**Kick-off: self-driving UV-C disinfection robot**

Cleaning teams in hospitals, schools and offices need a mobile robot that goes from room to room at night and treats surfaces and air with UV-C light. Wiping by hand misses surfaces, and nobody may stay in the room during exposure.

Targets:

- **Volume and cost:** 360 a year. Aim for a build cost of €15,000, with no more than €60,000 of tooling in the first year.
- **Dose:** 10 mJ/cm² within 2.5 minutes on an upright surface that faces the robot, 1 m from its centre line and 0.9 m above the floor.
- **Energy:** 5 hours on a charge, drawing 330 W at most on average.
- **Dock:** it charges itself on the docks that sites already have, for 25.6 V packs at up to 20 A. Their two contacts lie 28 mm apart, 36 mm above the floor.
- **Size:** at most 550 mm wide, 800 mm long and 1,400 mm high. It must turn on the spot in a 900 mm gap between beds.
- **Mass:** at most 90 kg, so that two people can push it up a van's ramp.
- **Driving:** at least 1.2 m/s on vinyl floors, ramps of 1 in 20, and door thresholds of 10 mm. From full speed on a level, dry floor it stops within 1 m.
- **People:** the light goes out when anyone comes near from any side, and returns at full strength at once when it is allowed. A touch of 50 N on the front stops the robot. People on either side can see that it is working.
- **Accidents:** if it is knocked over, no toxic substance may spill in the ward.
- **Environment:** dry indoor rooms, IP20.
- **Service:** the battery is changed on site without tools.

Processes and suppliers are open. Please come back with a layout, the sums behind it, and a list of what still needs testing.

## Design

## From dose to watts

10 mJ/cm² in 150 s is 0.067 mW/cm². A six-sided tower is weakest towards a corner, where two faces show at 30°: 2 × cos 30° / 6π = 0.092 of its output per steradian. At 93 cm from the emitters that asks for 0.067 × 93² / 0.092 = 6,300 mW.

I take 480 LEDs of 275 nm, bought at 30 mW or more at 100 mA and run at 70 mA. Less 8% for heat and 13% in the guard, they give 480 × 30 × 0.7 × 0.92 × 0.87 = 8.1 W, or the dose in about 2 minutes.

Sixty strings at 70 mA and 48 V take 202 W, or 224 W before a driver of 90%. Controller, fans, sensors, contactors and light rings add about 82 W with the robot standing. The total of 306 W leaves little for more LEDs. A pack of 25.6 V × 72 Ah = 1,843 Wh lasts 5.6 h at 330 W.

## Main choices

| Choice | Alternative, and why it loses |
|---|---|
| UV-C LEDs | Mercury tubes give about six times the UV-C per watt, but spill mercury and need time to warm up |
| Six-sided core | Four sides give 1/4π = 0.080 in their weakest direction, 13% less |
| Two tiers of strips | A third adds 301 mm, which makes 1,622 mm, and 100 W |
| Six flat quartz panes, 3 mm | One large quartz tube costs more; common glass and acrylic stop 275 nm |
| Drive axle in the middle | 212 mm further back, the nose sweeps 349 + 212 = 561 mm, a circle of 1.12 m |
| Aluminium chassis | Steel of equal thickness adds 12 kg in the upper deck and top plate alone: 92 kg |
| Vacuum-formed covers | Injection moulds for seven large shapes would use up the €60,000 |

The battery (19 kg) lies behind the axle. The front deck and the controller's shelf are therefore steel, as a counterweight.

## Keeping two wheels on the floor

Four swivel castors are bolted solid to the decks, which keeps the laser level. When the front pair climbs 10 mm, the frame rises about 5 mm at the axle, and fixed drive wheels would hang free. So each 200 mm wheel sits on a swing arm that moves 13 mm up and down.

A 110 N spring and the drive's own weight press each wheel down with about 170 N. The pivot lies 149 mm ahead of the axle and only 54 mm above the floor, so braking takes just 54/149 = 0.36 of its force off the wheel.

| Each wheel | Needed | Given |
|---|---|---|
| Torque, 1.2 m/s² up a 1 in 20 ramp | (96 + 39 + 16 N)/2 × 0.1 m = 7.6 N m | motor 0.75 × 20 × 0.87 = 13 N m |
| Peak | limited by the amplifier | reducer 30 N m |
| Holding on the ramp | 2 N m | brake 1 × 20 = 20 N m |
| Speed | 1.2 m/s | 775°/s = 1.35 m/s |
| Outer bearing, tyre load 210 N up and 300 N lengthways | 366 × 39.5/22 = 657 N | 6203, rated in kilonewtons |

The arm is 20 mm thick, with a spring pad on each edge, so one arm serves left and right.

## Seeing people before touching them

From 1.35 m/s at 1.2 m/s² the robot needs 0.76 m. A bumper with 6 mm of stroke can't absorb that, so a safety scanner does the main work. It looks through a 44 mm slot round the nose, 202 mm above the floor, over 240°. Four radars of 120° watch all sides through the plastic covers and put the light out.

Down a 1 in 20 ramp the same stop would need a grip of 0.47, as the slope adds 39 N to the 96 N of braking. The controller, whose gyro feels the nose dip onto the ramp, therefore brakes there at 0.7 m/s²: 80 × 0.7 + 39 = 95 N, a grip of 0.32 as on the level. That takes 1.3 m and 1.9 s, so the scanner watches 0.6 m further ahead, already on the level, as someone may stand just below a ramp's top. On the ramp the relays wait up to 2.1 s instead of 1.2 s before they close the brakes.

The bumper is the last signal. Its two springs push back with 2 × 0.6 N/mm × 14 mm = 17 N when the switches trip, plus friction in the guides.

The stop button on the rear panel is only 450 mm above the floor, too low for someone standing beside the robot. A second one therefore sits on the cap, 1.3 m up. Such a switch is 47 mm deep and the top fan leaves 12 mm under the cap, so it comes in a box of its own, 55 mm high. The two are wired in series.

## Getting 200 W out of a thin tower

IP20 allows room air inside. A filtered fan blows into the tower's foot, up through six hollow heat sinks behind the strips, and a second fan draws it out at the cap. With an estimated 42 m³/h the air warms by about 14 K. A 70 °C thermostat puts the light out if the flow fails.

## Making 360 a year

| Pieces | Material | Process, and what it asks |
|---|---|---|
| Walls, rear and upper decks, bulkhead, pedestal, core, cap | aluminium 5052-H32 | laser and brake; straight folds, joined by rivets or welds |
| Front deck; shelf | steel S235; DC01 | laser; the shelf is also folded |
| Swing arm | aluminium 6061-T6 | milled from plate |
| Axle; wheel hub | steel C45; aluminium 7075-T6 | turned |
| Cross bar | steel C45 | sawn bar, tapped |
| Outer covers, bumper | ABS, 4 mm | vacuum formed; shallow shapes, trimmed edges |
| Drive cover | PA6-GF30 | injection moulded; draft and a slide |
| Cover lugs | ABS; PA12 | eight alike are moulded, the odd shapes printed |
| Heat sinks, plinth | aluminium 6063-T6 | extruded, sawn |
| Battery runners, bumper guides | acetal | sawn, milled |
| Light discs | opal acrylic | laser-cut, edge turned |

Frameless motors, reducers, brakes, encoders, castors, battery, controller, sensors, fans and quartz are bought.

## Cables, assembly and service

One cable a side loops from each moving drive to its amplifier on the wall. The tower's supply and signals pass 50 mm holes in the upper deck and top plate into the pedestal, and from there the strips' leads and the upper stop button's cable climb inside the heat sinks.

The chassis is riveted round the scanner and charge contacts. The bumper, drives, upper deck, battery, tower and covers follow. Six M6 screws hold the tower to two slotted rails.

Magnets hold the covers. Behind the rear door, two thumb screws free the pack, which slides out on its runners and leaves a blind-mate plug. The fuses are reached through a window in the chassis wall, and the tower's control board through the rear panel's opening.

## Check

Two changes named below are still missing from the model that follows: the skids and a mesh under the belly, which hold up its release.

| Target | Verdict |
|---|---|
| Dose in 2.5 min | to be tested; about 2 min by the sum with new LEDs; a fade of about a fifth uses up the margin, so the strips' replacement age is to be worked out |
| 5 h, 330 W | to be tested; 306 W by the sum, 5.6 h at 330 W with a new pack; below 90% of its capacity (1,650 of 1,843 Wh) it misses 5 h and must be replaced |
| Dock | sizes met: contacts 28 mm apart, 36 mm up; 72 Ah / 20 A = 3.6 h; at equal heights the contacts only touch, so their spring travel is to be worked out, then docking and contact pressure tested |
| Size | met as drawn: 500 × 699 × 1,321 mm; the skids have 50 mm of width left |
| 900 mm gap | met: the rear corners sweep about 730 mm |
| 90 kg | to be weighed; 62 kg base + 18 kg tower = 80 kg estimated |
| 1.2 m/s; ramp | met on the level: 1.35 m/s; met uphill: 7.6 of 13 N m, at a grip of 0.38; downhill to be tested on wet vinyl, at a grip of 0.32 by the sum |
| 10 mm threshold | to be tested; from rest, the rear castors need 224 N and a grip of 0.53; if the tyres slip, larger rear castors must be fitted |
| Stop in 1 m | to be tested on a dry, level floor: 0.76 m after the signal, at a grip of 0.32, or 0.44 with the wheels at their lowest; that leaves 0.24 m, just under 0.18 s, for sensor and controller, whose delay is to be worked out |
| Light out for people; instant return | to be tested |
| 50 N touch | to be tested; 17 N plus friction |
| Seen from both sides | met: a lit disc on each flank |
| Nothing toxic spilt | met for the light source: no mercury; the battery pack is to be tested in a fall |
| IP20 | missed as drawn: a 12.5 mm ball must stay out, but the belly is open for 210 mm between the decks; a mesh must close it and still pass the tower's air |
| Battery without tools | met: magnets and two thumb screws; each spare pack is supplied with its own handle plate |
| €15,000; tooling | not costed; formed covers, flat panes and folded sheet serve it; quotes for parts and moulds are needed before release |

Weak spots, all still open:

- The sprung wheels carry 340 of the 785 N. A sideways push of about 445 N × 109/1,321 = 37 N at the top therefore lifts one side's castors when all four point inward. How much more tips the robot over is to be tested. Fixed skids low under both flanks, further out than the drive wheels, must catch that lean; their reach and their clearance over thresholds and the top of a van's ramp are to be worked out, then tested with someone leaning on the tower, and may use up the 50 mm of width still free.
- Down a 1 in 20 ramp, even the gentler stop needs a grip of 0.32, which a wet floor may not give. It is to be tested on wet vinyl before the first run on a ramp, and set gentler still if the tyres slide.
- The hottest LEDs are estimated close to their 60 °C limit in a room of 25 °C; warmer rooms shorten their life. The thermostat opens only above that limit, so a lower setting, or less current in warm rooms, is to be worked out.
- The floor gets less light than upright surfaces and needs longer stops; how long is to be calculated and put to the buyer.

design.py (build123d, millimetres) builds the pieces and their assembly, and ends with product, the parts list, where each made piece names the folder of its shop programs. Its other words: bodies: what moves as one, the first standing still; joins: how the copies of a body hold; joints: a tree, each at 0 in the pose drawn; stops: copies that meet at the end of a range; couples: gears, screws, belts and cables; followers: pushed along until they touch; rolls: how it runs on the floor; springs: their two ends; cables: drawn only; order: each copy with the way it comes from, and how far; show: about six seconds of the product at work; along: threaded on before the wire is fixed; yearly: how many are made in a year; spec: the ratings, loads, sizes and flows of such a product; drives: what moves each axis; tools: tool points with their payload; unit: two parts of one bought reducer or screw. Part 1 of 4:

FILE: design.py
"""UV-C disinfection robot: a two-wheel mobile base under a six-sided tower of LED strips. The front is -y, the left flank +x."""

import math
from functools import cache

from build123d import *


# ---- Covers
SKIRT_Z, TOP_Z, COVER_T = 50, 383, 4
SEAM, BOND, DRAFT = 1.2, 0.1, 0.7  # gap between covers; glue line; degrees on mouldings
DISC_Z, SLOT_H = 202, 44  # light discs and laser slot share one height
SLOT_LOW, SLOT_HIGH = DISC_Z - SLOT_H / 2, DISC_Z + SLOT_H / 2
FRONT_ROWS = ((205, 338, 333), (270, 337, 323), (335, 332, 304), (400, 322, 282))  # height, reach of the nose, radius in plan
BUMPER_ROWS = ((25, 340, 302), (85, 345, 319), (145, 348, 330), (205, 349, 336))
FRONT_HALF, BUMPER_HALF, BUMPER_LOW, BUMPER_TOP = 240, 247, 46, 178
NOTCH_LOW_W, NOTCH_TOP_W, NOTCH_Z, NOTCH_R = 262, 236, 83, 22
RIM_W = 9  # ledge along the bumper's top
HALF_WIDTH, RING_R, BOSS_LAND, BOSS_R, BOSS_H = 250, 104, 109, 143, 6  # the boss round each disc
FLANK_R, FLANK_DROP = 340, 12  # the flank falls away from the boss
TAIL_Y, TAIL_R, CORNER_R = 350, 560, 130  # the rear in plan
TAIL_SIDE, TAIL_TAPER, TAIL_CROWN_R = 291, 15, 1100
HATCH_Z, HATCH_Y, HATCH_SLANT, HATCH_R = 338, 85, 32, 20
CROWN_Z, SEAM_Y, SEAM_R = (SKIRT_Z + HATCH_Z - SEAM) / 2, 229, 450  # the side covers end in two arcs, widest at CROWN_Z
DOOR_W = 270
DISC_R, DISC_T, RING_T, RING_BORE_R, DISC_SCREW_R = 93, 10, 15, 84, 89
RING_BOARD_R = (66, 96)
SLOT_END_X, SLOT_END_Y = 215, -118
LUG_D, MAGNET_D, MAGNET_BORE, MAGNET_T = 20, 15, 6, 5
BRACKET_W, BRACKET_FOOT, BRACKET_H, PEG_H, BRACKET_RIVET = 36, 34, 29, 17, (-21, 8.5)
SIDE_SEAT_X, SIDE_LUG_R, FRONT_SEAT, HATCH_SEAT, REAR_SEAT_Y = 218, 205, (140, -272), (125, 292), 298
REAR_LUG_STEP, DOOR_LUG_X, DOOR_LUG_STEP, LUG_WALL = 60, 100, 68, 2.2

# ---- Chassis
THIN, THICK, PLATE, BOARD_T = 2, 4, 6, 1.6
DECK_Z, UPPER_Z, RAIL = 100, 343, 30
FLOOR_Z, RAIL_Z = DECK_Z + PLATE, UPPER_Z + THICK
WALL_X, WALL_BEND, WALL_FLANGE = 139, 5, 22
WALL_OUT = WALL_X + THICK
WALL_NOSE, WALL_FRONT, WALL_REAR, WALL_TOE, WALL_LOW, ARCH_Y, ARCH_Z = -232, -152, 300, -167, 36, 58, 164
WALL_TABS = ((WALL_NOSE, -166), (108, 172), (228, WALL_REAR))
FLANGE_RIVET_X, FRONT_RIVET_Y, REAR_RIVET_Y, UPPER_RIVET_Y = 160, (-221, -199, -177), (120, 160, 242, 286), (-135, -30, 80, 235)
FRONT_DECK_Y, REAR_DECK_Y, WHEEL_BAY_Y, DECK_HALF = -154, 56, 108, 226
BULKHEAD_Y, BULKHEAD_FLANGE, BULKHEAD_RIVET_Z = 52, 26, (185, 250, 315)
SHELF_REAR, SHELF_WING, SHELF_FLANGE, SHELF_RIVET_AT = -72, -112, 34, ((-96, 14), (-81, 30))
LINER_POST, LINER_BACK, LINER_HALF, LINER_SWEEP = 60, -201, 65, 30  # the slot opens 30 degrees behind the beam: 240 in all
LINER_Z = FLOOR_Z + LINER_POST
LINER_POSTS = [(s * x, y) for s in (1, -1) for x, y in ((80, -292), (118, -192))]
RAIL_X, RAIL_L, RAIL_SCREW_Y, TOP_SCREW_Y = 200, 280, (-70, 70), (-120, 0, 120)
CABLE_HOLE, GROMMET_HOLE, SADDLE_HOLE, AIR_HOLE = 50, 16, 4.8, 60
WALL_GROMMETS = ((-20, 295), (-175, 145))
BATTERY, BATTERY_Y, BATTERY_BOSS, BATTERY_PLAY = (260, 235, 211), 58, 15, 2
RUNNER_T, RUNNER_W, RUNNER_H, RUNNER_L, RUNNER_Y, RUNNER_PITCH, RUNNER_RAMP, RUNNER_FLARE = 4, 28, 13, 260, 190, 180, 15, (5, 20)
TOP_GUIDE_X, TOP_GUIDE_W, TOP_GUIDE_L, TOP_GUIDE_PITCH, TOP_GUIDE_MITRE = 104.5, 15, 210, 130, 60
LOCK_Y, LOCK_SCREW_AT, THUMB_X, THUMB_Y, THUMB_SLOT = BATTERY_Y + BATTERY[1] + BATTERY_BOSS, (70, 40), 50, 323, 5
SOCKET_Z = 190

# ---- Wheels
WHEEL_D, WHEEL_W, WHEEL_X, RIM_D = 200, 50, 195, 160
AXLE_Z = WHEEL_D / 2
CASTOR_D, CASTOR_W, CASTOR_TRAIL = 75, 25, 30
CASTORS = ((106, -232, 205), (-106, -232, 155), (160, 212, -45), (-160, 212, 45))  # swivel axis, and the way the wheel trails

# ---- Drive module. Stations run outward along the axle from the robot's middle; +x of the module points to its pivot.
RATIO, DRIVE_D, TIE_R, OUTPUT_R, BRAKE_R, WHEEL_BOLT_R, COVER_BOLT_R = 20, 90, 40, 38, 24, 26, 40.5
COVER_END, ENCODER_AT, SHIELD_AT, MOTOR_AT, STATOR_AT, REDUCER_AT, ARM_AT = 12, 33, 62, 72, 95, 110, 146
STATOR_D, STACK, ROTOR_BORE, ROTOR_L, PILOT_D, PILOT_L = 70, 10, 40, 14, 40, 3
MOTOR_BEARING, WHEEL_BEARING = (8, 22, 7, 12.5), (17, 40, 12, 24.4)  # 608 and 6203: bore, outside, width, inner ring
MOTOR_BEARING_AT, MOTOR_SHAFT_ENDS, MOTOR_KEY_AT, ROTOR_SEAT_D = (68, 101), (20, 125), (57, 120), 11
SLEEVE_D, SLEEVE_L, SEAL_D, SEAL_W = 22, 10, 35, 7
PILOT_GAP, WAVE_WASHER = 0.5, (16, 21.8, 0.8)  # in each pair of bearings the outer one locates and the inner one floats
CIRCLIP_T, CIRCLIP_GROOVE, CIRCLIP_SLOT = 1.75, 42.5, 1.85  # DIN 472, bore 40
WHEEL_BEARING_AT = [ARM_AT + PILOT_L + PILOT_GAP + k * (WHEEL_BEARING[2] + SLEEVE_L) for k in (0, 1)]
SEAL_AT = WHEEL_BEARING_AT[1] + WHEEL_BEARING[2]
HUB_AT, HUB_FLANGE, HUB_L, HUB_PILOT_D, WEB_T = SEAL_AT + SLEEVE_L, 12, 22, 32, 6
AXLE_ENDS, AXLE_KEY_AT = (127.5, HUB_AT + HUB_L - 0.5), (137, 204)
MOTOR_KEY, AXLE_KEY = (2, 8, 1.2), (5, 16, 3)  # DIN 6885: width, length, depth in the shaft
ARM_L, ARM_DROP = 156, 17  # the pivot lies low, so that driving and braking move little load on or off the wheel
ARM_T, ARM_BOSS_T, ARM_R, ARM_BOSS_R, ARM_STEP_X, ARM_PAD, HOUSING_D, HOUSING_FLANGE = 20, 36.5, 50, 19, 135, 52, 52, 8
CROSS_BAR_D, PIVOT_BORE, BUSH_FLANGE, BUSH_RECESS, SEAT_FIT = 25, 22, 3, 30, 0.008  # tight bearing seats are k5 and N7
STOP_X, STOP_D, STOP_L, SWING = 80, 20, 12, 5  # the arm swings 5 degrees each way: 13 mm at the wheel
GLAND_AT, GLAND_R, GLAND_M, COVER_BORE, LEAD_R, LEAD_STEP, LEAD_HOLE = 28, 41, 20, 68, 31, 12, 4.5
SPRING = dict(wire=2.4, outer=24, active_coils=11, free_length=102, fitted_length=66)  # 110 N; with the weight of its drive, a wheel bears 170 N
SEAT_T, SEAT_STUB_D, ANGLE, ANGLE_T, ANGLE_L, ANGLE_BOLT = 3, 8, 30, 5, 56, (16, 19)
SPRING_X, SPRING_Z = ARM_AT + ARM_T / 2, ARM_PAD + SEAT_T  # spring and angle lean with the arm; their heights count from the axle
ANGLE_Z = SPRING_Z + SPRING["fitted_length"] + SEAT_T

# ---- Bumper guides
BUMPER_TRAVEL, GUIDE_X, GUIDE_Y, GUIDE_Z, GUIDE_ROD, ROD_SOCKET, INSERT_D, INSERT_L = 6, 188, -155, 131, 100, 10, 7, 10
GUIDE, GUIDE_LEGS, GUIDE_ARCH, GUIDE_BORE, GUIDE_SLOT = (28, GUIDE_ROD - ROD_SOCKET - BUMPER_TRAVEL, 46), (26, 15), 31, 8.3, 11.3
LUG_Y = GUIDE_Y - GUIDE_ROD + ROD_SOCKET
BUMPER_SPRING = dict(wire=0.9, outer=12, active_coils=8, free_length=29, fitted_length=20)
BUMPER_FLEX = 6.5  # room behind the middle of the shell, which bends between its rods before the switches trip
SWITCH_Y, SWITCH_T, SWITCH_HOLES = LUG_Y + 15.5, 10.3, ((-11.1, 5.15), (11.1, -5.15))

# ---- Tower. Hexagons are given by their apothem; a corner points forward.
PLINTH_A, PLINTH_H, PLINTH_CHAMFER, PLINTH_SCREW_A = 184.5, 26, 9, 165
PEDESTAL_Z, FOOT_Z, CORE_TOP, HEIGHT = 515, 588, 1184, 1215
PEDESTAL = ((145, PEDESTAL_Z), (173.5, 481), (173.5, TOP_Z + PLINTH_H))
FOOT = ((78.5, FOOT_Z), (109.5, 552), (109.5, PEDESTAL_Z))
CAP = ((132, HEIGHT), (132, 1173))
CORE_PLATE = ((130.3, CORE_TOP + THIN), (130.3, 1174))
SKIN_T, CORE_A, CAP_SCREW_Z = 1.5, 75, 1179
FOOT_SLOTS, FOOT_SLOT_W, FOOT_SCREW_Y, FOOT_SCREW_H = 9, 4.5, -48, 26
ROOF_A, ROOF_T = 80, 12
VENT_D, VENT_PITCH, VENT_STEP, VENT_COUNT, VENT_BAND, VENT_Z = 2.2, 3.8, 3.2, 26, 3.3, 1197
BOX_HALF, BOX_Y, BOX_TOP, BOX_LEAN, BOX_LEDGE = 100, 221, 514, 6.5, 11
PANE_A, PANE_T, PANE_FLOAT, CHANNEL_L, CHANNEL_WALL, CHANNEL_FLOOR, CHANNEL_H = 125, 3, 2, 139, 1.2, 1.5, 8
PANEL_SIZE, PANEL_OPENING, PANEL_PITCH, PANEL_MIDDLE = (186, 94), (152, 76), (170, 72), 52
FLANGE_A, FOOT_BRACKET, CAP_POST_R, CAP_POST, THERMOSTAT_Z, THERMOSTAT_PITCH = 139, (23, 24, 31), 100, 25, 1130, 24
STRIP_W, STRIP_L, STRIP_Z, STRIP_SCREWS, STRIP_WIRE, SINK_SCREW = 36, 250, (730, 1031), (62.5, 101), 117, 134
SINK_W, SINK_DEPTH, SINK_BASE, SINK_WALL, SINK_DUCT, SINK_DUCTS, PAD_T, PAD_SHORT = 52, 25, 4, 1.5, 5, (9, 15.5, 22), 0.5, 14
SINK_Z = sum(STRIP_Z) / 2
SINK_L = 2 * (SINK_Z - FOOT_Z)
POST_R, POST_AF, POST_L, CORE_CABLE_R, DUCT_CABLE_A, AIR_WINDOW, AIR_WINDOW_A = 76, 12, CORE_TOP - PEDESTAL_Z - 1, 85, 58, (17, 48), 60
FAN, FAN_PITCH, FAN_BORE, FAN_FLANGE, FAN_DEPTHS, GUARD_T, MAT_T = 92, 82.5, 88, 3, (25, 15), 4, 6
TRAY_A, TRAY_POST, TRAY_POSTS = 144, 10, ((115, -50), (-115, -50), (100, 80), (-100, 80))
TRAY_Z = TOP_Z + TRAY_POST
CONTROL_BOARD, CONTROL_HOLES, CONTROL_Y, CONTROL_POST = (76, 110), (66, 100), 96, 8
FACE_PLUGS = [(-30, 12 * k - 38) for k in range(6)]  # on the control board
PANEL_PLUGS, LINK_PLUG, SUPPLY_PLUG, RING_PADS = [(30, 14 * k - 34) for k in range(6)], (10, 46), (8, -49), (0, 70)
AERIAL_Y, AERIAL_Z, SERVICE_Y, SERVICE_Z = (200, 188), 427, 180, (438, 472)

# ---- Bought electrics: size, thread and the holes in the mounting face
UNITS = {
    "Controller": ((200, 140, 85), 4, [(x, y) for x in (-85, 85) for y in (-55, 55)]),
    "Servo amplifier": ((84, 70, 25), 4, [(-27, 0), (27, 0)]),
    "Fuse block": ((100, 70, 30), 4, [(-40, 0), (40, 0)]),
    "Contactor": ((50, 60, 42), 4, [(0, -22), (0, 22)]),
    "Battery socket": ((70, 26, 20), 4, [(-28, 0), (28, 0)]),
    "LED driver": ((140, 60, 40), 4, [(-60, 0), (60, 0)]),
    "Speaker": ((50, 50, 24), 4, [(-18, -18), (18, 18)]),
    "Laser scanner": ((102, 104, 58), 5, [(x, y) for x in (-39, 39) for y in (-24, 24)]),
    "Low laser": ((50, 42, 36), 4, [(-15, 0), (15, 0)]),
    "Charge contacts": ((56, 50, 62), 4, [(-18, 0), (18, 0)]),
    "Sonar pair": ((70, 30, 36), 4, [(-22, 0), (22, 0)]),
    "Presence sensor": ((50, 20, 26), 4, [(-17, 0), (17, 0)]),
    "Junction block": ((24, 84, 20), 4, [(0, -34), (0, 34)]),
    "Stop box": ((70, 70, 55), 4, [(0, -25), (0, 25)]),
}
UNIT_THREAD = 8
SCANNER_Y, HOOD_D, SONAR_X, SONAR_PITCH, SONAR_D, SONAR_Z, PRESENCE_X, PRESENCE_Y = -268, 94, 70, 36, 16, 78, 214, 300
PLUG_D, PLUG_L, BOARD_PLUG_H = 13, 8, 5.5

UP, DOWN = (Align.CENTER, Align.CENTER, Align.MIN), (Align.CENTER, Align.CENTER, Align.MAX)
CUT, KEEP = Mode.SUBTRACT, Mode.INTERSECT
X, Y, Z = Vector(1, 0, 0), Vector(0, 1, 0), Vector(0, 0, 1)
SIDES = (1, -1)  # left, right
TAN30, TAPER = math.tan(math.radians(30)), 2 * math.tan(math.radians(DRAFT))  # a moulding's diameter changes by TAPER a millimetre
PITCH = {3: 0.5, 4: 0.7, 5: 0.8, 6: 1, 10: 1.5, 12: 1.75, 20: 1.5}
TAP_DRILL = {3: 2.5, 4: 3.3, 5: 4.2, 6: 5, 12: 10.2, 20: 18.5}
CLEAR = {3: 3.4, 4: 4.5, 5: 5.5, 6: 6.6, 12: 12.5}
WASHERS = {10: (10.5, 20, 2), 12: (13, 24, 2.5)}  # ISO 7089
RIVET_HOLE, CLINCH_HOLE = 5.1, 5.4
TERMINALS = {  # each unit's plugs: where they stand on its case, and the way that the lead leaves
    "Controller": [((22 * k - 77, 70, z), Y) for z in (17, 43, 69) for k in range(8)] + [((100, -30, 12), X), ((-100, -30, 69), -X)],
    "Speaker": [((-25, 0, 12), -X)],
    "Servo amplifier": [((0, y, 25), Z) for y in (24, 8, -8, -24)],
    "Fuse block": [((18, -35, 10), -Y), ((32, -35, 10), -Y), ((50, 13, 15), X), ((-10, -3, 30), Z), ((31, 24, 30), Z)],
    "Contactor": [((-25, 13, 15), -X), ((25, -19, 30), X), ((-12, -30, 34), -Y), ((12, -30, 22), -Y), ((-15, -3, 42), Z)],
    "Battery socket": [((-27, 13, 10), Y), ((-13, 13, 10), Y), ((-20, 0, 20), Z)],
    "LED driver": [((-70, 0, 30), -X), ((70, 0, 13), X), ((15, 30, 13), Y)],
    "Laser scanner": [((-33, 52, 30), Y)],
    "Low laser": [((25, 0, 12), X)],
    "Charge contacts": [((-18, -25, 20), -Y)],
    "Sonar pair": [((0, 15, 12), Y)],
    "Presence sensor": [((0, -10, 13), -Y)],
    "Junction block": [((0, y, 20), Z) for y in (-24, -8, 8, 24)],
    "Stop box": [((-22, 0, 0), -Z)],
}


# ================================================================ Places. Each has its z pointing the way that its piece comes from.
def at(origin, z=Z, x=None):
    return Plane(origin, x_dir=x, z_dir=z).location


def on(places, *steps):
    return [place * step for place in places for step in steps]


def ring(radius, count, z=0, start=0):
    return [Rot(0, 0, start + 360 * k / count) * Pos(radius, 0, z) for k in range(count)]


def along(*stations):
    return [Pos(0, 0, z) for z in stations]


def square(pitch, z=0):
    return [Pos(x * pitch / 2, y * pitch / 2, z) for x in SIDES for y in SIDES]


FLIP = Rot(180, 0, 0)
SUSPENSION = Pos(0, 0, AXLE_Z) * Rot(ARM_DROP, 0, 0)
DRIVES = [SUSPENSION * at((0, 0, 0), s * X, -Y) for s in SIDES]
FACES = [Rot(0, 0, 60 * k) for k in range(6)]
STRIPS = [face * at((CORE_A - THIN, 0, z), X, Y) for z in STRIP_Z for face in FACES]
SINKS = on(FACES, at((CORE_A - THIN, 0, SINK_Z), X, Y))
STRIP_BOLTS, SINK_BOLTS = [Pos(0, s * y) for s in SIDES for y in STRIP_SCREWS], [Pos(0, s * SINK_SCREW) for s in SIDES]
POSTS = ring(POST_R, 6, start=30)
DISCS = [at((s * (HALF_WIDTH - RING_T), 0, DISC_Z), s * X, s * Y) for s in SIDES]
PANEL = at((0, BOX_Y, TOP_Z + PLINTH_H), Y.rotate(Axis.X, BOX_LEAN), -X)  # the operator panel
STOP_BUTTON, DISPLAY, BUTTONS = PANEL * Pos(-56, 42, THIN), PANEL * Pos(46, 60, THIN), [PANEL * Pos(x, 30, THIN) for x in (4, 32, 60)]
PANEL_SCREWS = [PANEL * Pos(i * PANEL_PITCH[0] / 2, PANEL_MIDDLE + j * PANEL_PITCH[1] / 2, THIN) for i in SIDES for j in SIDES]
AERIALS = [at((BOX_HALF, AERIAL_Y[0], AERIAL_Z), X, Z), at((-BOX_HALF, AERIAL_Y[1], AERIAL_Z), -X, Y.rotate(Axis.X, -20))]
SERVICE_SOCKETS = [at((BOX_HALF, SERVICE_Y, z), X) for z in SERVICE_Z]
SWIVELS = [Pos(x, y, DECK_Z) * Rot(0, 0, trail) for x, y, trail in CASTORS]
FANS = [Pos(0, 0, PEDESTAL_Z - THIN - THICK) * FLIP, Pos(0, 0, CORE_TOP + THIN + FAN_DEPTHS[1]) * FLIP]  # both blow upward


def side_brackets(z, up):
    reach = math.sqrt(SIDE_LUG_R**2 - (z + up * PEG_H - DISC_Z) ** 2)
    return [at((s * SIDE_SEAT_X, end * reach, z), up * Z, s * X) for end in (-1, 1) for s in SIDES]


DECK_BRACKETS, HUNG_BRACKETS = side_brackets(FLOOR_Z, 1), side_brackets(UPPER_Z, -1)
FRONT_BRACKETS = [at((s * FRONT_SEAT[0], FRONT_SEAT[1], UPPER_Z), -Z, -Y) for s in SIDES]
HATCH_BRACKETS = [at((s * HATCH_SEAT[0], HATCH_SEAT[1], RAIL_Z), Z, Y) for s in SIDES]
REAR_BRACKETS = [at((s * WALL_OUT, REAR_SEAT_Y, CROWN_Z + s * k * REAR_LUG_STEP), s * X, Y) for k in (1, -1) for s in SIDES]
UPPER_BRACKETS = HUNG_BRACKETS + FRONT_BRACKETS + HATCH_BRACKETS
BRACKETS = DECK_BRACKETS + UPPER_BRACKETS + REAR_BRACKETS
SEAT = at((0, 0, PEG_H), X, Y)  # where a cover's magnet meets its bracket
SIDE_LUGS = [at(p.position, Plane(p).z_dir, (0, p.position.Y, p.position.Z - DISC_Z)) for p in on(DECK_BRACKETS + HUNG_BRACKETS, SEAT)]
FRONT_LUGS, HATCH_LUGS, REAR_LUGS = on(FRONT_BRACKETS, SEAT), on(HATCH_BRACKETS, SEAT), on(REAR_BRACKETS, SEAT)
DOOR_LUGS = [at((s * k * DOOR_LUG_X, LOCK_Y + THIN, CROWN_Z + k * DOOR_LUG_STEP), Y, k * Z) for s in SIDES for k in (1, -1)]
LUGS = SIDE_LUGS + FRONT_LUGS + HATCH_LUGS + REAR_LUGS + DOOR_LUGS

FOOT_RIVETS = [Pos(BRACKET_RIVET[0], s * BRACKET_RIVET[1], THIN) for s in SIDES]
DECK_RIVETS = [Pos(s * FLANGE_RIVET_X, y, FLOOR_Z + THICK) for s in SIDES for y in FRONT_RIVET_Y + REAR_RIVET_Y]
UPPER_RIVETS = [Pos(s * FLANGE_RIVET_X, y, RAIL_Z) for s in SIDES for y in UPPER_RIVET_Y]
BULKHEAD_RIVETS = [at((s * WALL_OUT, BULKHEAD_Y - 16, z), s * X) for s in SIDES for z in BULKHEAD_RIVET_Z]
SHELF_RIVETS = [at((s * WALL_OUT, y, SLOT_HIGH + z), s * X) for s in SIDES for y, z in SHELF_RIVET_AT]
LOW_BRACKET_RIVETS, HIGH_BRACKET_RIVETS, REAR_BRACKET_RIVETS = (on(b, *FOOT_RIVETS) for b in (DECK_BRACKETS, UPPER_BRACKETS, REAR_BRACKETS))

MOUNTS = {
    "Controller": [Pos(0, -185, SLOT_HIGH + THIN)],
    "Speaker": [Pos(150, -215, SLOT_HIGH + THIN)],
    "Servo amplifier": [at((s * WALL_X, -110, 186), -s * X, -s * Y) for s in SIDES],
    "Fuse block": [at((-45, BULKHEAD_Y, 272), -Y, X)],
    "Contactor": [at((70, BULKHEAD_Y, 272), -Y, X), Pos(-90, 15, TRAY_Z + THIN)],
    "Battery socket": [at((0, BULKHEAD_Y, SOCKET_Z), -Y, X)],
    "LED driver": [Pos(0, -82, TRAY_Z + THIN)],
    "Laser scanner": [Pos(0, SCANNER_Y, FLOOR_Z)],
    "Low laser": [at((0, -304, DECK_Z), -Z, X)],
    "Charge contacts": [at((0, -252, DECK_Z), -Z, X)],
    "Sonar pair": [at((s * SONAR_X, 306, DECK_Z), -Z, X) for s in SIDES],
    "Presence sensor": [*[at((s * PRESENCE_X, 0, UPPER_Z), -Z, s * Y) for s in SIDES], at((0, -PRESENCE_Y, UPPER_Z), -Z, X), Pos(0, PRESENCE_Y, RAIL_Z)],  # they look out through the plastic covers
    "Junction block": [Pos(84, 0, TRAY_Z + THIN)],
    "Stop box": [Pos(22 - DUCT_CABLE_A, 0, HEIGHT + ROOF_T)],  # its plug stands right over a heat sink's middle duct
}


def unit_screws(name, sheet):
    """The screws that reach a unit through the sheet that it stands on."""
    return on(MOUNTS[name], *[Pos(x, y, -sheet) * FLIP for x, y in UNITS[name][2]])


SHELF_SCREWS = unit_screws("Controller", THIN) + unit_screws("Speaker", THIN)
BULKHEAD_SCREWS = unit_screws("Fuse block", THIN) + unit_screws("Battery socket", THIN) + unit_screws("Contactor", THIN)[:2]
TRAY_SCREWS = unit_screws("LED driver", THIN) + unit_screws("Contactor", THIN)[2:] + unit_screws("Junction block", THIN)
PRESENCE_SCREWS = unit_screws("Presence sensor", THICK)
STOP_BOX_SCREWS = unit_screws("Stop box", SKIN_T + ROOF_T)
AMPLIFIER_SCREWS, SCANNER_SCREWS = unit_screws("Servo amplifier", THICK), unit_screws("Laser scanner", PLATE)
NOSE_SCREWS, SONAR_SCREWS = unit_screws("Low laser", PLATE) + unit_screws("Charge contacts", PLATE), unit_screws("Sonar pair", PLATE)
RUNNER_X = WALL_X - 0.5
RUNNERS = [Pos(s * RUNNER_X, RUNNER_Y, FLOOR_Z) * Rot(0, 0, 90 - 90 * s) for s in SIDES]
RUNNER_HOLES = [Pos(-19, s * RUNNER_PITCH / 2, RUNNER_T) for s in SIDES]
TOP_GUIDES, TOP_GUIDE_HOLES = [Pos(s * TOP_GUIDE_X, RUNNER_Y - 10, UPPER_Z) for s in SIDES], [Pos(0, s * TOP_GUIDE_PITCH / 2) for s in SIDES]
LOCK_SCREWS = [at((i * LOCK_SCREW_AT[0], LOCK_Y + THIN, CROWN_Z + j * LOCK_SCREW_AT[1]), Y) for i in SIDES for j in SIDES]
THUMB_SCREWS = [Pos(s * THUMB_X, THUMB_Y, FLOOR_Z + THIN) for s in SIDES]
GUIDES = [Pos(s * GUIDE_X, GUIDE_Y - GUIDE[1] / 2, FLOOR_Z) for s in SIDES]
GUIDE_HOLES = [Pos(0, s * (leg - GUIDE[1]) / 2, 0) * FLIP for s, leg in zip(SIDES, GUIDE_LEGS)]
GUIDE_RODS = [at((s * GUIDE_X, GUIDE_Y - GUIDE_ROD, GUIDE_Z), Y) for s in SIDES]
BUMPER_SPRINGS = on(GUIDE_RODS, Pos(0, 0, ROD_SOCKET))
SWITCHES = [at((s * (GUIDE_X - (GUIDE[0] + SWITCH_T) / 2) - SWITCH_T / 2, SWITCH_Y, GUIDE_Z), X, Z) for s in SIDES]  # both with their tabs up
SWITCH_SEATS = [[at((s * (GUIDE_X - GUIDE[0] / 2), SWITCH_Y - y, GUIDE_Z + x), -s * X) for x, y in SWITCH_HOLES] for s in SIDES]
SWITCH_THREADS = [home.inverse() * seat for home, seats in zip(GUIDES, SWITCH_SEATS) for seat in seats]  # a guide block takes a switch on either side
ANGLES = [SUSPENSION * Pos(s * WALL_OUT, 0, ANGLE_Z) * Rot(0, 0, 90 - 90 * s) for s in SIDES]
ANGLE_HOLES = [at((ANGLE_T, s * ANGLE_BOLT[0], ANGLE_BOLT[1]), X) for s in SIDES]
SPRINGS = [SUSPENSION * Pos(s * SPRING_X, 0, SPRING_Z) for s in SIDES]
PIVOTS, STOPS = on(DRIVES, Pos(ARM_L, 0, WALL_OUT)), on(DRIVES, Pos(STOP_X, 0, WALL_OUT))
RAIL_SCREWS = [at((s * RAIL_X, y, UPPER_Z), -Z, X) for s in SIDES for y in RAIL_SCREW_Y]
TOP_SCREWS = [Pos(s * RAIL_X, y, TOP_Z) for s in SIDES for y in TOP_SCREW_Y]
PLINTH_SCREWS = on(ring(PLINTH_SCREW_A, 6, TOP_Z - PLATE), FLIP)
CAP_SCREWS = on(FACES, at((CAP[0][0], 0, CAP_SCREW_Z), X))
CAP_POSTS = ring(CAP_POST_R, 3, CORE_TOP + THIN, 30)
FOOT_BRACKETS, FOOT_SCREWS = on(FACES[1::2], Pos(FOOT[-1][0] - SKIN_T - 0.2, FOOT_SCREW_Y, PEDESTAL_Z)), on(FACES[1::2], at((FOOT[-1][0], FOOT_SCREW_Y, PEDESTAL_Z + FOOT_SCREW_H), X))
FOOT_BRACKET_RIVETS, FOOT_BRACKET_THREAD = [Pos(-15, 6 * s, THIN) for s in SIDES], at((0, 0, FOOT_SCREW_H), X)
CONTROL = Pos(0, CONTROL_Y, TRAY_Z + CONTROL_POST) * Rot(0, 0, 90)  # right behind the panel's opening
CONTROL_POSTS = [CONTROL * Pos(i * CONTROL_HOLES[0] / 2, j * CONTROL_HOLES[1] / 2, -CONTROL_POST) for i in SIDES for j in SIDES]
CHASSIS_GROMMETS = [at((s * WALL_OUT, y, z), s * X) for s in SIDES for y, z in WALL_GROMMETS]
PEDESTAL_GROMMETS, FOOT_GROMMET = ring(CORE_CABLE_R, 4, PEDESTAL_Z, 45)[:2], Pos(0, 0, FOOT_Z)
PLATE_GROMMETS, CAP_GROMMET = [Pos(s * DUCT_CABLE_A, 0, CORE_TOP + THIN) for s in SIDES], Pos(-DUCT_CABLE_A, 0, HEIGHT)
THERMOSTAT_SEAT = Pos(0, THERMOSTAT_Z - SINK_Z, -SINK_DEPTH) * FLIP  # on the back of a heat sink, at its hot end
THERMOSTAT = SINKS[3] * THERMOSTAT_SEAT
THERMOSTAT_HOLES = [Pos(0, s * THERMOSTAT_PITCH / 2) for s in SIDES]
SADDLES = [Pos(48, -208, DECK_Z) * FLIP, Pos(0, 78, DECK_Z) * FLIP]  # they hold the sensors' cables up under the decks
TIES, OUTPUT_BOLTS, BRAKE_BOLTS, WHEEL_BOLTS = ring(TIE_R, 4, start=45), ring(OUTPUT_R, 4, start=45), ring(BRAKE_R, 3, start=60), ring(WHEEL_BOLT_R, 5, start=36)
DISC_BOLTS, COVER_BOLTS, ENCODER_BOLTS = ring(DISC_SCREW_R, 3, start=30), ring(COVER_BOLT_R, 3, start=60), ring(BRAKE_R, 2, start=90)
LEAD_HOLES = [Rot(0, 0, LEAD_STEP * (k - 1.5)) * Pos(LEAD_R, 0) for k in range(4)]  # three phases, and the Hall sensors


# ================================================================ Features that many pieces share
def span(x0, x1, y0, y1, radius=0, mode=Mode.ADD):
    """A rectangle by its edges."""
    with Locations(((x0 + x1) / 2, (y0 + y1) / 2)):
        RectangleRounded(x1 - x0, y1 - y0, radius, mode=mode) if radius else Rectangle(x1 - x0, y1 - y0, mode=mode)


def block(x0, x1, y0, y1, z0, z1, mode=Mode.ADD):
    with Locations(((x0 + x1) / 2, (y0 + y1) / 2, (z0 + z1) / 2)):
        Box(x1 - x0, y1 - y0, z1 - z0, mode=mode)


def rod(d, z0, z1, mode=Mode.ADD):
    with Locations((0, 0, z0)):
        Cylinder(d / 2, z1 - z0, align=UP, mode=mode)


def holes(places, d, reach=12):
    with Locations(*places):
        Cylinder(d / 2, 2 * reach, mode=CUT)


def notches(places, d, z0, z1):
    """They leave a plastic flange clear of screws that must seat on metal."""
    with Locations(*places):
        rod(d, z0, z1, CUT)
        block(0, d, -d / 2, d / 2, z0, z1, CUT)


def sunk_holes(places, m):
    """Countersunk for ISO 10642."""
    holes(places, CLEAR[m])
    with Locations(*places):
        Cone(0, 1.12 * m, 1.12 * m, align=DOWN, mode=CUT)


def tapped(places, m, depth):
    """Blind threads, with the tap drill running two pitches deeper."""
    with Locations(*places):
        Cylinder(m / 2, depth, align=DOWN, mode=CUT)
        Cylinder(TAP_DRILL[m] / 2, depth + 2 * PITCH[m], align=DOWN, mode=CUT)


def shape(corners, plane=Plane.XY, cut=None):
    """A polygon on a plane. A corner (u, v, size) is rounded, or broken if cut is chamfer."""
    with BuildSketch(plane) as sketch:
        Polygon(*[corner[:2] for corner in corners], align=None)
        for u, v, size in (corner for corner in corners if len(corner) > 2):
            (cut or fillet)(sketch.vertices().sort_by_distance((u, v, 0))[0], size)
    return sketch.sketch


def turned(corners, mode=Mode.ADD):
    """Revolves a half section of (diameter, z) or (diameter, z, chamfer) about z."""
    revolve(shape([(d / 2, *rest) for d, *rest in corners], Plane.XZ, chamfer), Axis.Z, mode=mode)


def bend(plane, start, end, angle, t, radius=None):
    """Folds the sheet that lies on plane upward along start to end. The flange leaves to the left; its plane is returned, with y along it."""
    start, end, radius = plane.from_local_coords(start), plane.from_local_coords(end), radius or t
    edge = Plane((start + end) / 2, x_dir=end - start, z_dir=plane.z_dir)
    axis = Axis(edge.origin + edge.z_dir * (radius + t), edge.x_dir)
    revolve(Face(Wire.make_polygon([start, end, end + edge.z_dir * t, start + edge.z_dir * t])), axis, angle)
    normal = edge.z_dir.rotate(Axis((0, 0, 0), edge.x_dir), angle)
    return Plane(axis.position - normal * (radius + t), x_dir=edge.x_dir, z_dir=normal)


def flange(plane, start, end, length, t, radius=None):
    """A square flange with a straight length and round corners."""
    half, leg = math.dist(start, end) / 2, bend(plane, start, end, 90, t, radius)
    extrude(shape([(-half, 0), (half, 0), (half, length, 3), (-half, length, 3)], leg), t, dir=leg.z_dir)


def hex_pan(profile, t, vents=None, relief=0.15):
    """A six-sided pan folded from one blank; profile is its outside from the top's edge down. vents pierce the first leg, about its middle."""
    # Corners that meet are TIG welded and dressed; they are drawn open, as they leave the brake
    slopes = [0] + [math.degrees(math.atan2(z0 - z1, a1 - a0)) for (a0, z0), (a1, z1) in zip(profile, profile[1:])]
    turns = [b - a for a, b in zip(slopes, slopes[1:])]
    setbacks = [2 * t * math.tan(math.radians(turn / 2)) for turn in turns] + [0]
    top, flat = Plane((0, 0, profile[0][1]), x_dir=Y, z_dir=-Z), profile[0][0] - setbacks[0]
    with BuildPart() as petal:
        plane, length = top, flat
        half_width = lambda y: plane.from_local_coords((0, y, t)).X * TAN30 - relief
        for k, turn in enumerate(turns):
            half = half_width(length)
            plane = bend(plane, (-half, length), (half, length), turn, t)
            length = math.dist(profile[k], profile[k + 1]) - setbacks[k] - setbacks[k + 1]
            with BuildSketch(plane):
                Polygon((-half, 0), (half, 0), (half_width(length), length), (-half_width(length), length), align=None)
                if vents and k == 0:
                    with Locations((0, length / 2)):
                        add(vents, mode=CUT)
            extrude(amount=t)
    with BuildPart() as pan:
        with BuildSketch(top):
            RegularPolygon(flat, 6, major_radius=False)
        extrude(amount=t)
        with Locations(*FACES):
            add(petal.part)
    return pan.part


def mirrored(part):
    with BuildPart() as other:
        add(mirror(part, Plane.YZ, mode=Mode.PRIVATE))
    return other.part


# ================================================================ The base's skin, and the covers that are cut from it
@cache
def nose(rows, inset=0):
    with BuildPart() as body:
        for z, reach, radius in rows:
            with BuildSketch(Plane.XY.offset(z)), Locations((0, radius - reach)):
                Circle(radius - inset)
        loft()
    return body.part


def nose_plan(rows, z, inset):
    """The nose at one height, running straight back from its widest line."""
    (z0, *low), (z1, *high) = next(pair for pair in zip(rows, rows[1:]) if pair[1][0] >= z)
    reach, radius = (a + (b - a) * (z - z0) / (z1 - z0) for a, b in zip(low, high))
    with BuildSketch() as plan:
        with Locations((0, radius - reach)):
            Circle(radius - inset)
        span(inset - radius, radius - inset, radius - reach, 400)
    return plan.sketch


def crown(z):
    return (z - CROWN_Z) ** 2 / (2 * TAIL_CROWN_R)


def tail_x(y, inset):
    taper = math.radians(TAIL_TAPER)
    return (TAIL_SIDE - inset - y * math.sin(taper)) / math.cos(taper)


def tail_plan(z, inset):
    inset += crown(z)
    side = lambda y: tail_x(y, inset)
    with BuildSketch() as plan:
        Polygon((-side(-360), -360), (side(-360), -360), (side(400), 400), (-side(400), 400), align=None)
        with Locations((0, TAIL_Y - TAIL_R)):
            Circle(TAIL_R - inset, mode=KEEP)
        fillet(plan.vertices().group_by(Axis.Y)[-1], CORNER_R - inset)
    return plan.sketch


@cache
def tail(inset=0):
    with BuildPart() as body:
        for step in range(-2, 3):
            with BuildSketch(Plane.XY.offset(CROWN_Z + 100 * step)):
                add(tail_plan(CROWN_Z + 100 * step, inset))
        loft()
    return body.part


def flank_x(radius):
    return HALF_WIDTH - BOSS_H - FLANK_DROP * (radius**2 - BOSS_R**2) / (FLANK_R**2 - BOSS_R**2)


@cache
def flank(inset=0):
    """The left flank: a shallow dome about the disc's axis, with the disc's boss."""
    with BuildPart() as body:
        with BuildSketch(Plane((-inset, 0, DISC_Z))):
            with BuildLine():
                dome = ThreePointArc(*[(flank_x(r), r) for r in (BOSS_R, (BOSS_R + FLANK_R) / 2, FLANK_R)])
                Polyline(dome @ 1, (200 + inset, FLANK_R), (200 + inset, 0), (HALF_WIDTH, 0), (HALF_WIDTH, BOSS_LAND), dome @ 0)
            make_face()
        revolve(axis=Axis((0, 0, DISC_Z), X))
    return body.part


def between_seams(grow=0):
    """What the side covers take up, seen along x."""
    with BuildSketch() as lens:
        for end, mode in ((1, Mode.ADD), (-1, KEEP)):
            with Locations((end * (SEAM_Y - SEAM_R), CROWN_Z)):
                Circle(SEAM_R + grow, mode=mode)
    return lens.sketch


def hatch_corner(grow=0):
    slope = math.tan(math.radians(HATCH_SLANT))
    front = lambda z: HATCH_Y + (TOP_Z - z) * slope - grow * math.hypot(1, slope)
    return shape([(front(400), 400), (front(HATCH_Z - grow), HATCH_Z - grow, HATCH_R + grow), (300, HATCH_Z - grow), (300, 400)])


def side_outline():
    with BuildSketch() as outline:
        span(-300, 300, SKIRT_Z, TOP_Z)
        add(between_seams(), mode=KEEP)
        add(hatch_corner(SEAM), mode=CUT)
        span(-300, 0, SLOT_LOW, SLOT_HIGH, mode=CUT)
        with Locations((0, DISC_Z)):
            Circle(RING_R, mode=CUT)
    return outline.sketch


@cache
def make_left_cover():
    with BuildPart() as cover:
        add(flank())
        add(flank(COVER_T), mode=CUT)
        extrude(Plane.YZ * side_outline(), 300, dir=X, mode=KEEP)
    return cover.part


def make_right_cover():
    return mirrored(make_left_cover())


def hatch_end(z, inset=COVER_T / 2, side=1):
    y = SEAM_Y - SEAM_R + math.sqrt((SEAM_R + SEAM) ** 2 - (z - CROWN_Z) ** 2)
    return Vector(side * tail_x(y, inset + crown(z)), y, z)


def cheek_place(side):
    """Flush with the flank at its tip, and with the hatch at its root."""
    tip = Vector(side * (flank_x(math.hypot(HATCH_Y, TOP_Z - DISC_Z)) - COVER_T / 2), HATCH_Y, TOP_Z)
    low, high = hatch_end(HATCH_Z, side=side), hatch_end(TOP_Z, side=side)
    return at(tip, (high - tip).cross(high - low), high - tip) * Pos(-HATCH_Y, -TOP_Z)


def make_cheek():  # carries the hatch on round the corner; flat, where the flank has half a millimetre of crown
    root = [Plane(cheek_place(1)).to_local_coords(hatch_end(z) - 2.5 * BOND * Y) for z in (HATCH_Z - 1, (HATCH_Z + TOP_Z) / 2, TOP_Z + 1)]
    with BuildPart() as cheek:
        with BuildSketch():
            with BuildLine():
                end = ThreePointArc(*[(point.X, point.Y) for point in root])
                Polyline(end @ 1, (0, root[2].Y), (0, root[0].Y), end @ 0)
            make_face()
            span(0, 300, HATCH_Z - 1, TOP_Z, mode=KEEP)
            add(hatch_corner(), mode=KEEP)
        extrude(amount=COVER_T / 2, both=True)
    return cheek.part


def make_front_cover():
    with BuildPart() as cover:
        add(nose(FRONT_ROWS))
        add(nose(FRONT_ROWS, COVER_T), mode=CUT)
        block(-FRONT_HALF, FRONT_HALF, -400, -100, SLOT_HIGH, TOP_Z, KEEP)
    return cover.part


def bumper_notch():
    low, top = NOTCH_LOW_W / 2, NOTCH_TOP_W / 2
    return shape([(-low, 20), (low, 20), (low, BUMPER_LOW - 1), (top, NOTCH_Z, NOTCH_R), (-top, NOTCH_Z, NOTCH_R), (-low, BUMPER_LOW - 1)])


def make_bumper():
    with BuildPart() as cover:
        add(nose(BUMPER_ROWS))
        add(nose(BUMPER_ROWS, COVER_T), mode=CUT)
        block(-BUMPER_HALF, BUMPER_HALF, -400, -100, BUMPER_LOW, BUMPER_TOP, KEEP)
        extrude(Plane.XZ * bumper_notch(), 400, dir=-Y, mode=CUT)
    return cover.part


def make_bumper_rim():
    with BuildPart() as rim:
        with BuildSketch(Plane.XY.offset(BUMPER_TOP - COVER_T)):
            add(nose_plan(BUMPER_ROWS, BUMPER_TOP - COVER_T, COVER_T - 2 * BOND))
            add(nose_plan(BUMPER_ROWS, BUMPER_TOP - COVER_T, COVER_T + RIM_W), mode=CUT)
            span(-300, 300, -400, -SEAM_Y - BUMPER_TRAVEL - 2, mode=KEEP)
        extrude(amount=COVER_T)
    return rim.part


def tail_piece(left, right, low, high):
    with BuildPart() as cover:
        add(tail())
        add(tail(COVER_T), mode=CUT)
        block(left, right, 150, 400, low, high, KEEP)
        extrude(Plane.YZ * between_seams(SEAM), 300, dir=X, both=True, mode=CUT)
    return cover.part


def make_rear_corner():  # turned over, it serves on the right
    return tail_piece(DOOR_W / 2, 300, SKIRT_Z, HATCH_Z - SEAM)


SONAR_EYES = [at((s * SONAR_X + k * SONAR_PITCH / 2, TAIL_Y - 10, SONAR_Z), Y) for s in SIDES for k in SIDES]


def make_battery_door():
    with BuildPart() as door:
        add(tail_piece(SEAM - DOOR_W / 2, DOOR_W / 2 - SEAM, SKIRT_Z, HATCH_Z - SEAM))
        holes(SONAR_EYES, SONAR_D + 4, 15)
    return door.part


def make_hatch():
    return tail_piece(-300, 300, HATCH_Z, TOP_Z)


def cover_lug(place, inside):
    """Glued inside a cover: a peg that finds the hole of a steel bracket, and the seat of a ring magnet round it."""
    peg, seat, hollow = MAGNET_BORE - 0.2, MAGNET_D + 0.2, LUG_D - 2 * LUG_WALL
    with BuildPart() as lug:
        turned([(0, -6), (peg - 11 * TAPER, -6, 1.5), (peg, MAGNET_T), (seat, MAGNET_T), (seat + 4.5 * TAPER, 0.5), (LUG_D, 0.5), (LUG_D - 60 * TAPER, 60),
                (hollow + 53 * TAPER, 60), (hollow, MAGNET_T + LUG_WALL), (0, MAGNET_T + LUG_WALL)])
        add(inside.moved(Pos(0, 0, -BOND) * place.inverse()), mode=KEEP)
    return lug.part


def make_side_lug():
    return cover_lug(SIDE_LUGS[0], flank(COVER_T))


def make_left_front_lug():
    return cover_lug(FRONT_LUGS[0], nose(FRONT_ROWS, COVER_T))


def make_right_front_lug():
    return cover_lug(FRONT_LUGS[1], nose(FRONT_ROWS, COVER_T))


def make_left_hatch_lug():
    return cover_lug(HATCH_LUGS[0], tail(COVER_T))


def make_right_hatch_lug():
    return cover_lug(HATCH_LUGS[1], tail(COVER_T))


def make_rear_lug_a():  # upper left and lower right
    return cover_lug(REAR_LUGS[0], tail(COVER_T))


def make_rear_lug_b():  # lower left and upper right
    return cover_lug(REAR_LUGS[2], tail(COVER_T))


def make_door_lug():  # upper left and lower right
    return cover_lug(DOOR_LUGS[0], tail(COVER_T))


def make_door_lug_b():  # lower left and upper right
    return cover_lug(DOOR_LUGS[2], tail(COVER_T))


@cache
def make_left_bumper_lug():  # presses the switch; the guide rod's shoulder stands in its boss, which spares the insert from bending
    face, wall, half, boss = Plane.XZ.offset(-LUG_Y), 3, 19, 12
    with BuildPart() as lug:
        for inset, taper, mode in ((0, DRAFT, Mode.ADD), (wall, -DRAFT, CUT)):
            with BuildSketch(face.offset(inset)):
                span(GUIDE_X - 28 + inset, GUIDE_X + 14 - inset, GUIDE_Z - half + inset, GUIDE_Z + half - inset, 5 - inset)
            extrude(amount=62, taper=taper, mode=mode)
        with Locations(GUIDE_RODS[0]):
            Cone(6.5, 6.7, boss, align=DOWN)
            Cone(6.7, 6.9, ROD_SOCKET, align=UP)
            Cone(4.1, 4.2, ROD_SOCKET, align=UP, mode=CUT)
            rod(INSERT_D, -INSERT_L, 0, CUT)  # the insert is moulded in
            rod(6.2, -boss, -INSERT_L, CUT)
        add(nose(BUMPER_ROWS, COVER_T).moved(Pos(0, BOND, 0)), mode=KEEP)
    return lug.part


def make_right_bumper_lug():
    return mirrored(make_left_bumper_lug())


def make_light_ring():
    seat, back, bore = RING_T - DISC_T, RING_T - COVER_T, 2 * RING_BORE_R
    with BuildPart() as diffuser:
        turned([(bore, 0), (2 * BOSS_LAND - 2, 0), (2 * BOSS_LAND - 2, back), (2 * RING_R - 0.4, back), (2 * RING_R - 0.4, RING_T), (2 * RING_R - 2.4, RING_T), (2 * DISC_R + 2, seat), (bore, seat)])
        holes(DISC_BOLTS, CLEAR[3])
    return diffuser.part


def make_light_disc():
    with BuildPart() as disc:
        rod(2 * DISC_R, 0, DISC_T)
        fillet(disc.edges().sort_by(Axis.Z)[-1], 2.5)
        tapped(on(DISC_BOLTS, FLIP), 3, 6.5)
    return disc.part


def make_ring_board():  # 120 blue LEDs that light the ring
    with BuildPart() as board:
        with BuildSketch():
            Circle(RING_BOARD_R[1])
            Circle(RING_BOARD_R[0], mode=CUT)
        extrude(amount=BOARD_T)
        holes(DISC_BOLTS, 3.2)
    return board.part


def make_slot_end():
    """The rounded wall that closes the laser slot against the light ring; in the ring's coordinates."""
    deep, reach = SLOT_END_X - HALF_WIDTH + RING_T, SLOT_END_Y
    with BuildPart() as end:
        with BuildSketch(Plane.XZ):
            with BuildLine():
                face = ThreePointArc((-RING_R - 1, RING_T - 0.5), (reach + 3, 2), (reach, deep))
                Polyline(face @ 1, (reach + 3, deep), (reach + 4, -4), (8 - RING_R, 0), (8 - RING_R, RING_T - 0.5), face @ 0)
            make_face()
        extrude(amount=SLOT_H / 2 - 0.5, both=True)
        rod(2 * (BOSS_LAND - 1 + BOND), deep, RING_T - COVER_T + BOND, CUT)
        rod(2 * RING_R, 0, RING_T, CUT)
    return end.part


# ================================================================ Chassis: riveted sheet
def deck_plan(rows, z, inset, half):
    with BuildSketch() as plan:
        span(-half, half, -400, 400)
        add(nose_plan(rows, z, inset), mode=KEEP)
        add(tail_plan(z, inset), mode=KEEP)
    return plan.sketch


def make_front_deck():
    """Its edge backs up the bumper: at the corners just past the end of that one's stroke, in the middle past its bending too."""
    with BuildPart() as deck:
        with BuildSketch(Plane.XY.offset(DECK_Z)) as plan:
            add(deck_plan(BUMPER_ROWS, DECK_Z, 0, DECK_HALF).moved(Pos(0, COVER_T + BUMPER_TRAVEL + BUMPER_FLEX)))
            span(-300, 300, FRONT_DECK_Y, 400, mode=CUT)
            fillet(plan.vertices(), 8)
        extrude(amount=PLATE)
        holes(DECK_RIVETS + LOW_BRACKET_RIVETS, RIVET_HOLE)
        holes(SWIVELS, CLEAR[12])
        holes(SCANNER_SCREWS + on(GUIDES, *GUIDE_HOLES), CLEAR[5])
        holes([Pos(x, y, FLOOR_Z) for x, y in LINER_POSTS], 4)
        holes(SADDLES, SADDLE_HOLE)
        sunk_holes(NOSE_SCREWS, 4)
    return deck.part

def make_rear_deck():
    with BuildPart() as deck:
        with BuildSketch(Plane.XY.offset(DECK_Z)):
            add(deck_plan(BUMPER_ROWS, DECK_Z, COVER_T + 3, DECK_HALF))
            bay = [(WALL_OUT - 12, REAR_DECK_Y, 8), (WALL_OUT, WHEEL_BAY_Y - 2, 8), (DECK_HALF + 1, WHEEL_BAY_Y - 2, 8), (DECK_HALF + 1, 400)]
            add(shape(bay + [(-x, *rest) for x, *rest in bay[::-1]]), mode=KEEP)
            span(-80, 80, 100, 260, 20, CUT)
        extrude(amount=PLATE)
        holes(DECK_RIVETS + LOW_BRACKET_RIVETS, RIVET_HOLE)
        holes(SWIVELS, CLEAR[12])
        holes(on(RUNNERS, *RUNNER_HOLES), 4)
        holes(THUMB_SCREWS, 5)
        holes(SADDLES, SADDLE_HOLE)
        sunk_holes(SONAR_SCREWS, 4)
    return deck.part


@cache
def make_left_wall():
    web, low, high = Plane.YZ.offset(WALL_X), FLOOR_Z + WALL_BEND + THICK, UPPER_Z - WALL_BEND - THICK
    with BuildPart() as wall:
        with BuildSketch(web):
            toe = [(WALL_FRONT, low, 3), (WALL_FRONT, DECK_Z - 8, 10), (WALL_TOE, DECK_Z - 30, 20), (WALL_TOE, WALL_LOW, 18), (WALL_TOE + 40, WALL_LOW, 20), (-ARCH_Y, WALL_LOW + 22, 10)]
            arch = [*toe, (-ARCH_Y, ARCH_Z, 40), (ARCH_Y, ARCH_Z, 40), (ARCH_Y, low, 3)]
            add(shape([(WALL_NOSE, low), *arch, (WALL_REAR, low), (WALL_REAR, high), (WALL_FRONT, high), (WALL_FRONT, LINER_Z - 1, 4), (WALL_NOSE, LINER_Z - 1, 6)]))
            span(90, 235, 165, 290, 20, CUT)
            span(-135, -45, 266, 324, 15, CUT)  # a hand reaches the fuses and the controller's plugs through here
        extrude(amount=THICK)
        for front, rear in WALL_TABS:
            flange(web, (rear, low), (front, low), WALL_FLANGE, THICK, WALL_BEND)
        flange(web, (WALL_FRONT, high), (WALL_REAR, high), WALL_FLANGE, THICK, WALL_BEND)
        holes(DECK_RIVETS + UPPER_RIVETS + BULKHEAD_RIVETS + SHELF_RIVETS + REAR_BRACKET_RIVETS, RIVET_HOLE, 9)
        holes(AMPLIFIER_SCREWS, CLEAR[4])
        holes(on(ANGLES, *ANGLE_HOLES), 6.2)
        holes(STOPS, 10.2)
        holes([Pos(WALL_OUT + WALL_BEND + WALL_FLANGE, 0, UPPER_Z)], 18, THICK)  # a key passes here to the plinth's screw
        holes(PIVOTS, 12.2)
        holes(CHASSIS_GROMMETS, GROMMET_HOLE)
    return wall.part


def make_right_wall():
    return mirrored(make_left_wall())


def make_upper_deck():
    with BuildPart() as deck:
        with BuildSketch(Plane.XY.offset(UPPER_Z)):
            add(deck_plan(FRONT_ROWS, RAIL_Z, COVER_T + 8, DECK_HALF))
            Circle(CABLE_HOLE / 2, mode=CUT)
            span(-105, 105, -250, -70, 20, CUT)  # both windows pass the tower's air, and a key to its plinth's screws
            span(-95, 95, 90, 240, 20, CUT)
        extrude(amount=THICK)
        holes(UPPER_RIVETS + HIGH_BRACKET_RIVETS, RIVET_HOLE)
        holes(RAIL_SCREWS, CLEAR[6])
        holes(ring(PLINTH_SCREW_A, 2, UPPER_Z), 10)
        holes(on(TOP_GUIDES, *TOP_GUIDE_HOLES), CLEAR[4])
        sunk_holes(PRESENCE_SCREWS, 4)
    return deck.part


def make_top_plate():
    inset, edge_z = COVER_T + SEAM, TOP_Z - DISC_Z
    side = lambda y: (flank_x(math.hypot(y, edge_z)) - inset, y)
    with BuildPart() as plate:
        with BuildSketch(Plane.XY.offset(TOP_Z - PLATE)):
            with BuildLine():
                left = ThreePointArc(side(-400), side(0), side(400))
                right = mirror(left, Plane.YZ)
                Line(left @ 0, right @ 0)
                Line(left @ 1, right @ 1)
            make_face()
            add(deck_plan(FRONT_ROWS, TOP_Z, inset, 300), mode=KEEP)
            cheek = [side(HATCH_Y), tuple(hatch_end(TOP_Z, inset))[:2]]
            for s in SIDES:
                add(shape([(s * x, y) for x, y in cheek + [(300, y) for _, y in cheek[::-1]]]), mode=CUT)
            Circle(CABLE_HOLE / 2, mode=CUT)
        extrude(amount=PLATE)
        sunk_holes(TOP_SCREWS, 6)
        holes(PLINTH_SCREWS, CLEAR[6])
        holes(ring(85, 4, TOP_Z, 45), AIR_HOLE)  # the tower's air
        holes([Pos(x, y, TOP_Z) for x, y in TRAY_POSTS], 4)
    return plate.part


def make_bulkhead():
    web, half, top = Plane.XZ.offset(-BULKHEAD_Y - THIN), WALL_X - 2 * THIN, UPPER_Z - 5
    with BuildPart() as bulkhead:
        with BuildSketch(web):
            add(shape([(-half, FLOOR_Z + 2, 4), (half, FLOOR_Z + 2, 4), (half, top), (-half, top)]))
            span(-20, 20, SOCKET_Z - 9, SOCKET_Z + 9, 2, CUT)
        extrude(amount=THIN)
        flange(web, (half, top), (half, ARCH_Z + 10), BULKHEAD_FLANGE, THIN)
        flange(web, (-half, ARCH_Z + 10), (-half, top), BULKHEAD_FLANGE, THIN)
        holes(BULKHEAD_RIVETS, RIVET_HOLE)
        holes(BULKHEAD_SCREWS, CLEAR[4])
    return bulkhead.part


def make_shelf():
    """Carries the controller, and is the ceiling of the laser slot."""
    base, half, root = Plane.XY.offset(SLOT_HIGH), WALL_X - 2 * THIN, SHELF_WING + 8
    with BuildPart() as shelf:
        with BuildSketch(base):
            add(deck_plan(FRONT_ROWS, SLOT_HIGH, COVER_T + 1.5, FRONT_HALF - 7))
            wing = [(half, SHELF_REAR), (half, WALL_FRONT - 3, 2), (WALL_OUT + 2, WALL_FRONT - 3, 2), (WALL_OUT + 2, SHELF_WING, 2), (300, SHELF_WING), (300, -400)]
            add(shape(wing + [(-x, *rest) for x, *rest in wing[::-1]]), mode=KEEP)
        extrude(amount=THIN)
        flange(base, (half, SHELF_REAR), (half, root), SHELF_FLANGE, THIN)
        flange(base, (-half, root), (-half, SHELF_REAR), SHELF_FLANGE, THIN)
        holes(SHELF_RIVETS, RIVET_HOLE)
        holes(SHELF_SCREWS, CLEAR[4])
    return shelf.part


SLOT_WING = (SLOT_END_X - 5 - LINER_HALF) / math.cos(math.radians(LINER_SWEEP))


def make_slot_liner():
    """The floor of the laser slot."""
    corner = Vector(LINER_HALF, LINER_BACK + THIN + 1)
    end = corner + Vector(SLOT_WING + 2, 0).rotate(Axis.Z, LINER_SWEEP)
    back = [(corner.X, corner.Y), (end.X, end.Y), (300, end.Y), (300, -400)]
    with BuildPart() as liner:
        with BuildSketch(Plane.XY.offset(LINER_Z)):
            add(deck_plan(BUMPER_ROWS, LINER_Z, COVER_T + BUMPER_TRAVEL + 2, FRONT_HALF - 7))
            add(shape(back + [(-x, y) for x, y in back[::-1]]), mode=KEEP)
            with Locations((0, SCANNER_Y)):
                Circle(HOOD_D / 2 + 1.5, mode=CUT)
        extrude(amount=THIN)
        holes([Pos(x, y, LINER_Z) for x, y in LINER_POSTS], CLEAR[4], 3)
    return liner.part


def make_slot_wall():
    """The back of the laser slot."""
    web, low, high = Plane((0, LINER_BACK, 0), x_dir=-X, z_dir=Y), LINER_Z + THIN, SLOT_HIGH - 0.5
    with BuildPart() as wall:
        with BuildSketch(web):
            span(-LINER_HALF, LINER_HALF, low, high)
        extrude(amount=THIN)
        for s in SIDES:
            with BuildSketch(bend(web, *[(s * LINER_HALF, z) for z in (high, low)[::s]], LINER_SWEEP, THIN)):
                span((low - high) / 2, (high - low) / 2, 0, SLOT_WING - 2)
            extrude(amount=THIN)
    return wall.part


def make_cover_bracket():
    with BuildPart() as bracket:
        half, root = BRACKET_W / 2, -2 * THIN
        extrude(shape([(-BRACKET_FOOT, -half, 3), (root, -half), (root, half), (-BRACKET_FOOT, half, 3)]), THIN, dir=Z)
        flange(Plane.XY, (root, half), (root, -half), BRACKET_H - 2 * THIN, THIN)
        holes(FOOT_RIVETS, RIVET_HOLE)
        holes([SEAT], MAGNET_BORE + 0.4)
    return bracket.part


def make_lock_plate():
    """Screwed to the battery as its handle. Two thumb screws hold it to the deck, in slots that take up the pack's length."""
    web, low, half, top = Plane((0, LOCK_Y, 0), x_dir=-X, z_dir=Y), FLOOR_Z + 2 * THIN, DOOR_LUG_X + 12, CROWN_Z + DOOR_LUG_STEP + 12
    with BuildPart() as plate:
        with BuildSketch(web):
            add(shape([(-half, low, 4), (half, low, 4), (half, top, 10), (-half, top, 10)]))
            with Locations((0, CROWN_Z)):
                SlotOverall(100, 32, mode=CUT)
        extrude(amount=THIN)
        flange(web, (THUMB_X + 16, low), (-THUMB_X - 16, low), THUMB_Y - LOCK_Y + 6, THIN)
        with BuildSketch(*THUMB_SCREWS):
            SlotCenterToCenter(THUMB_SLOT, CLEAR[5], rotation=90)
        extrude(amount=-THIN, mode=CUT)
        holes(LOCK_SCREWS, CLEAR[6], 5)
        holes(DOOR_LUGS, MAGNET_BORE + 0.4)
    return plate.part


RUNNER_LIP = RUNNER_X - BATTERY[0] / 2 - BATTERY_PLAY
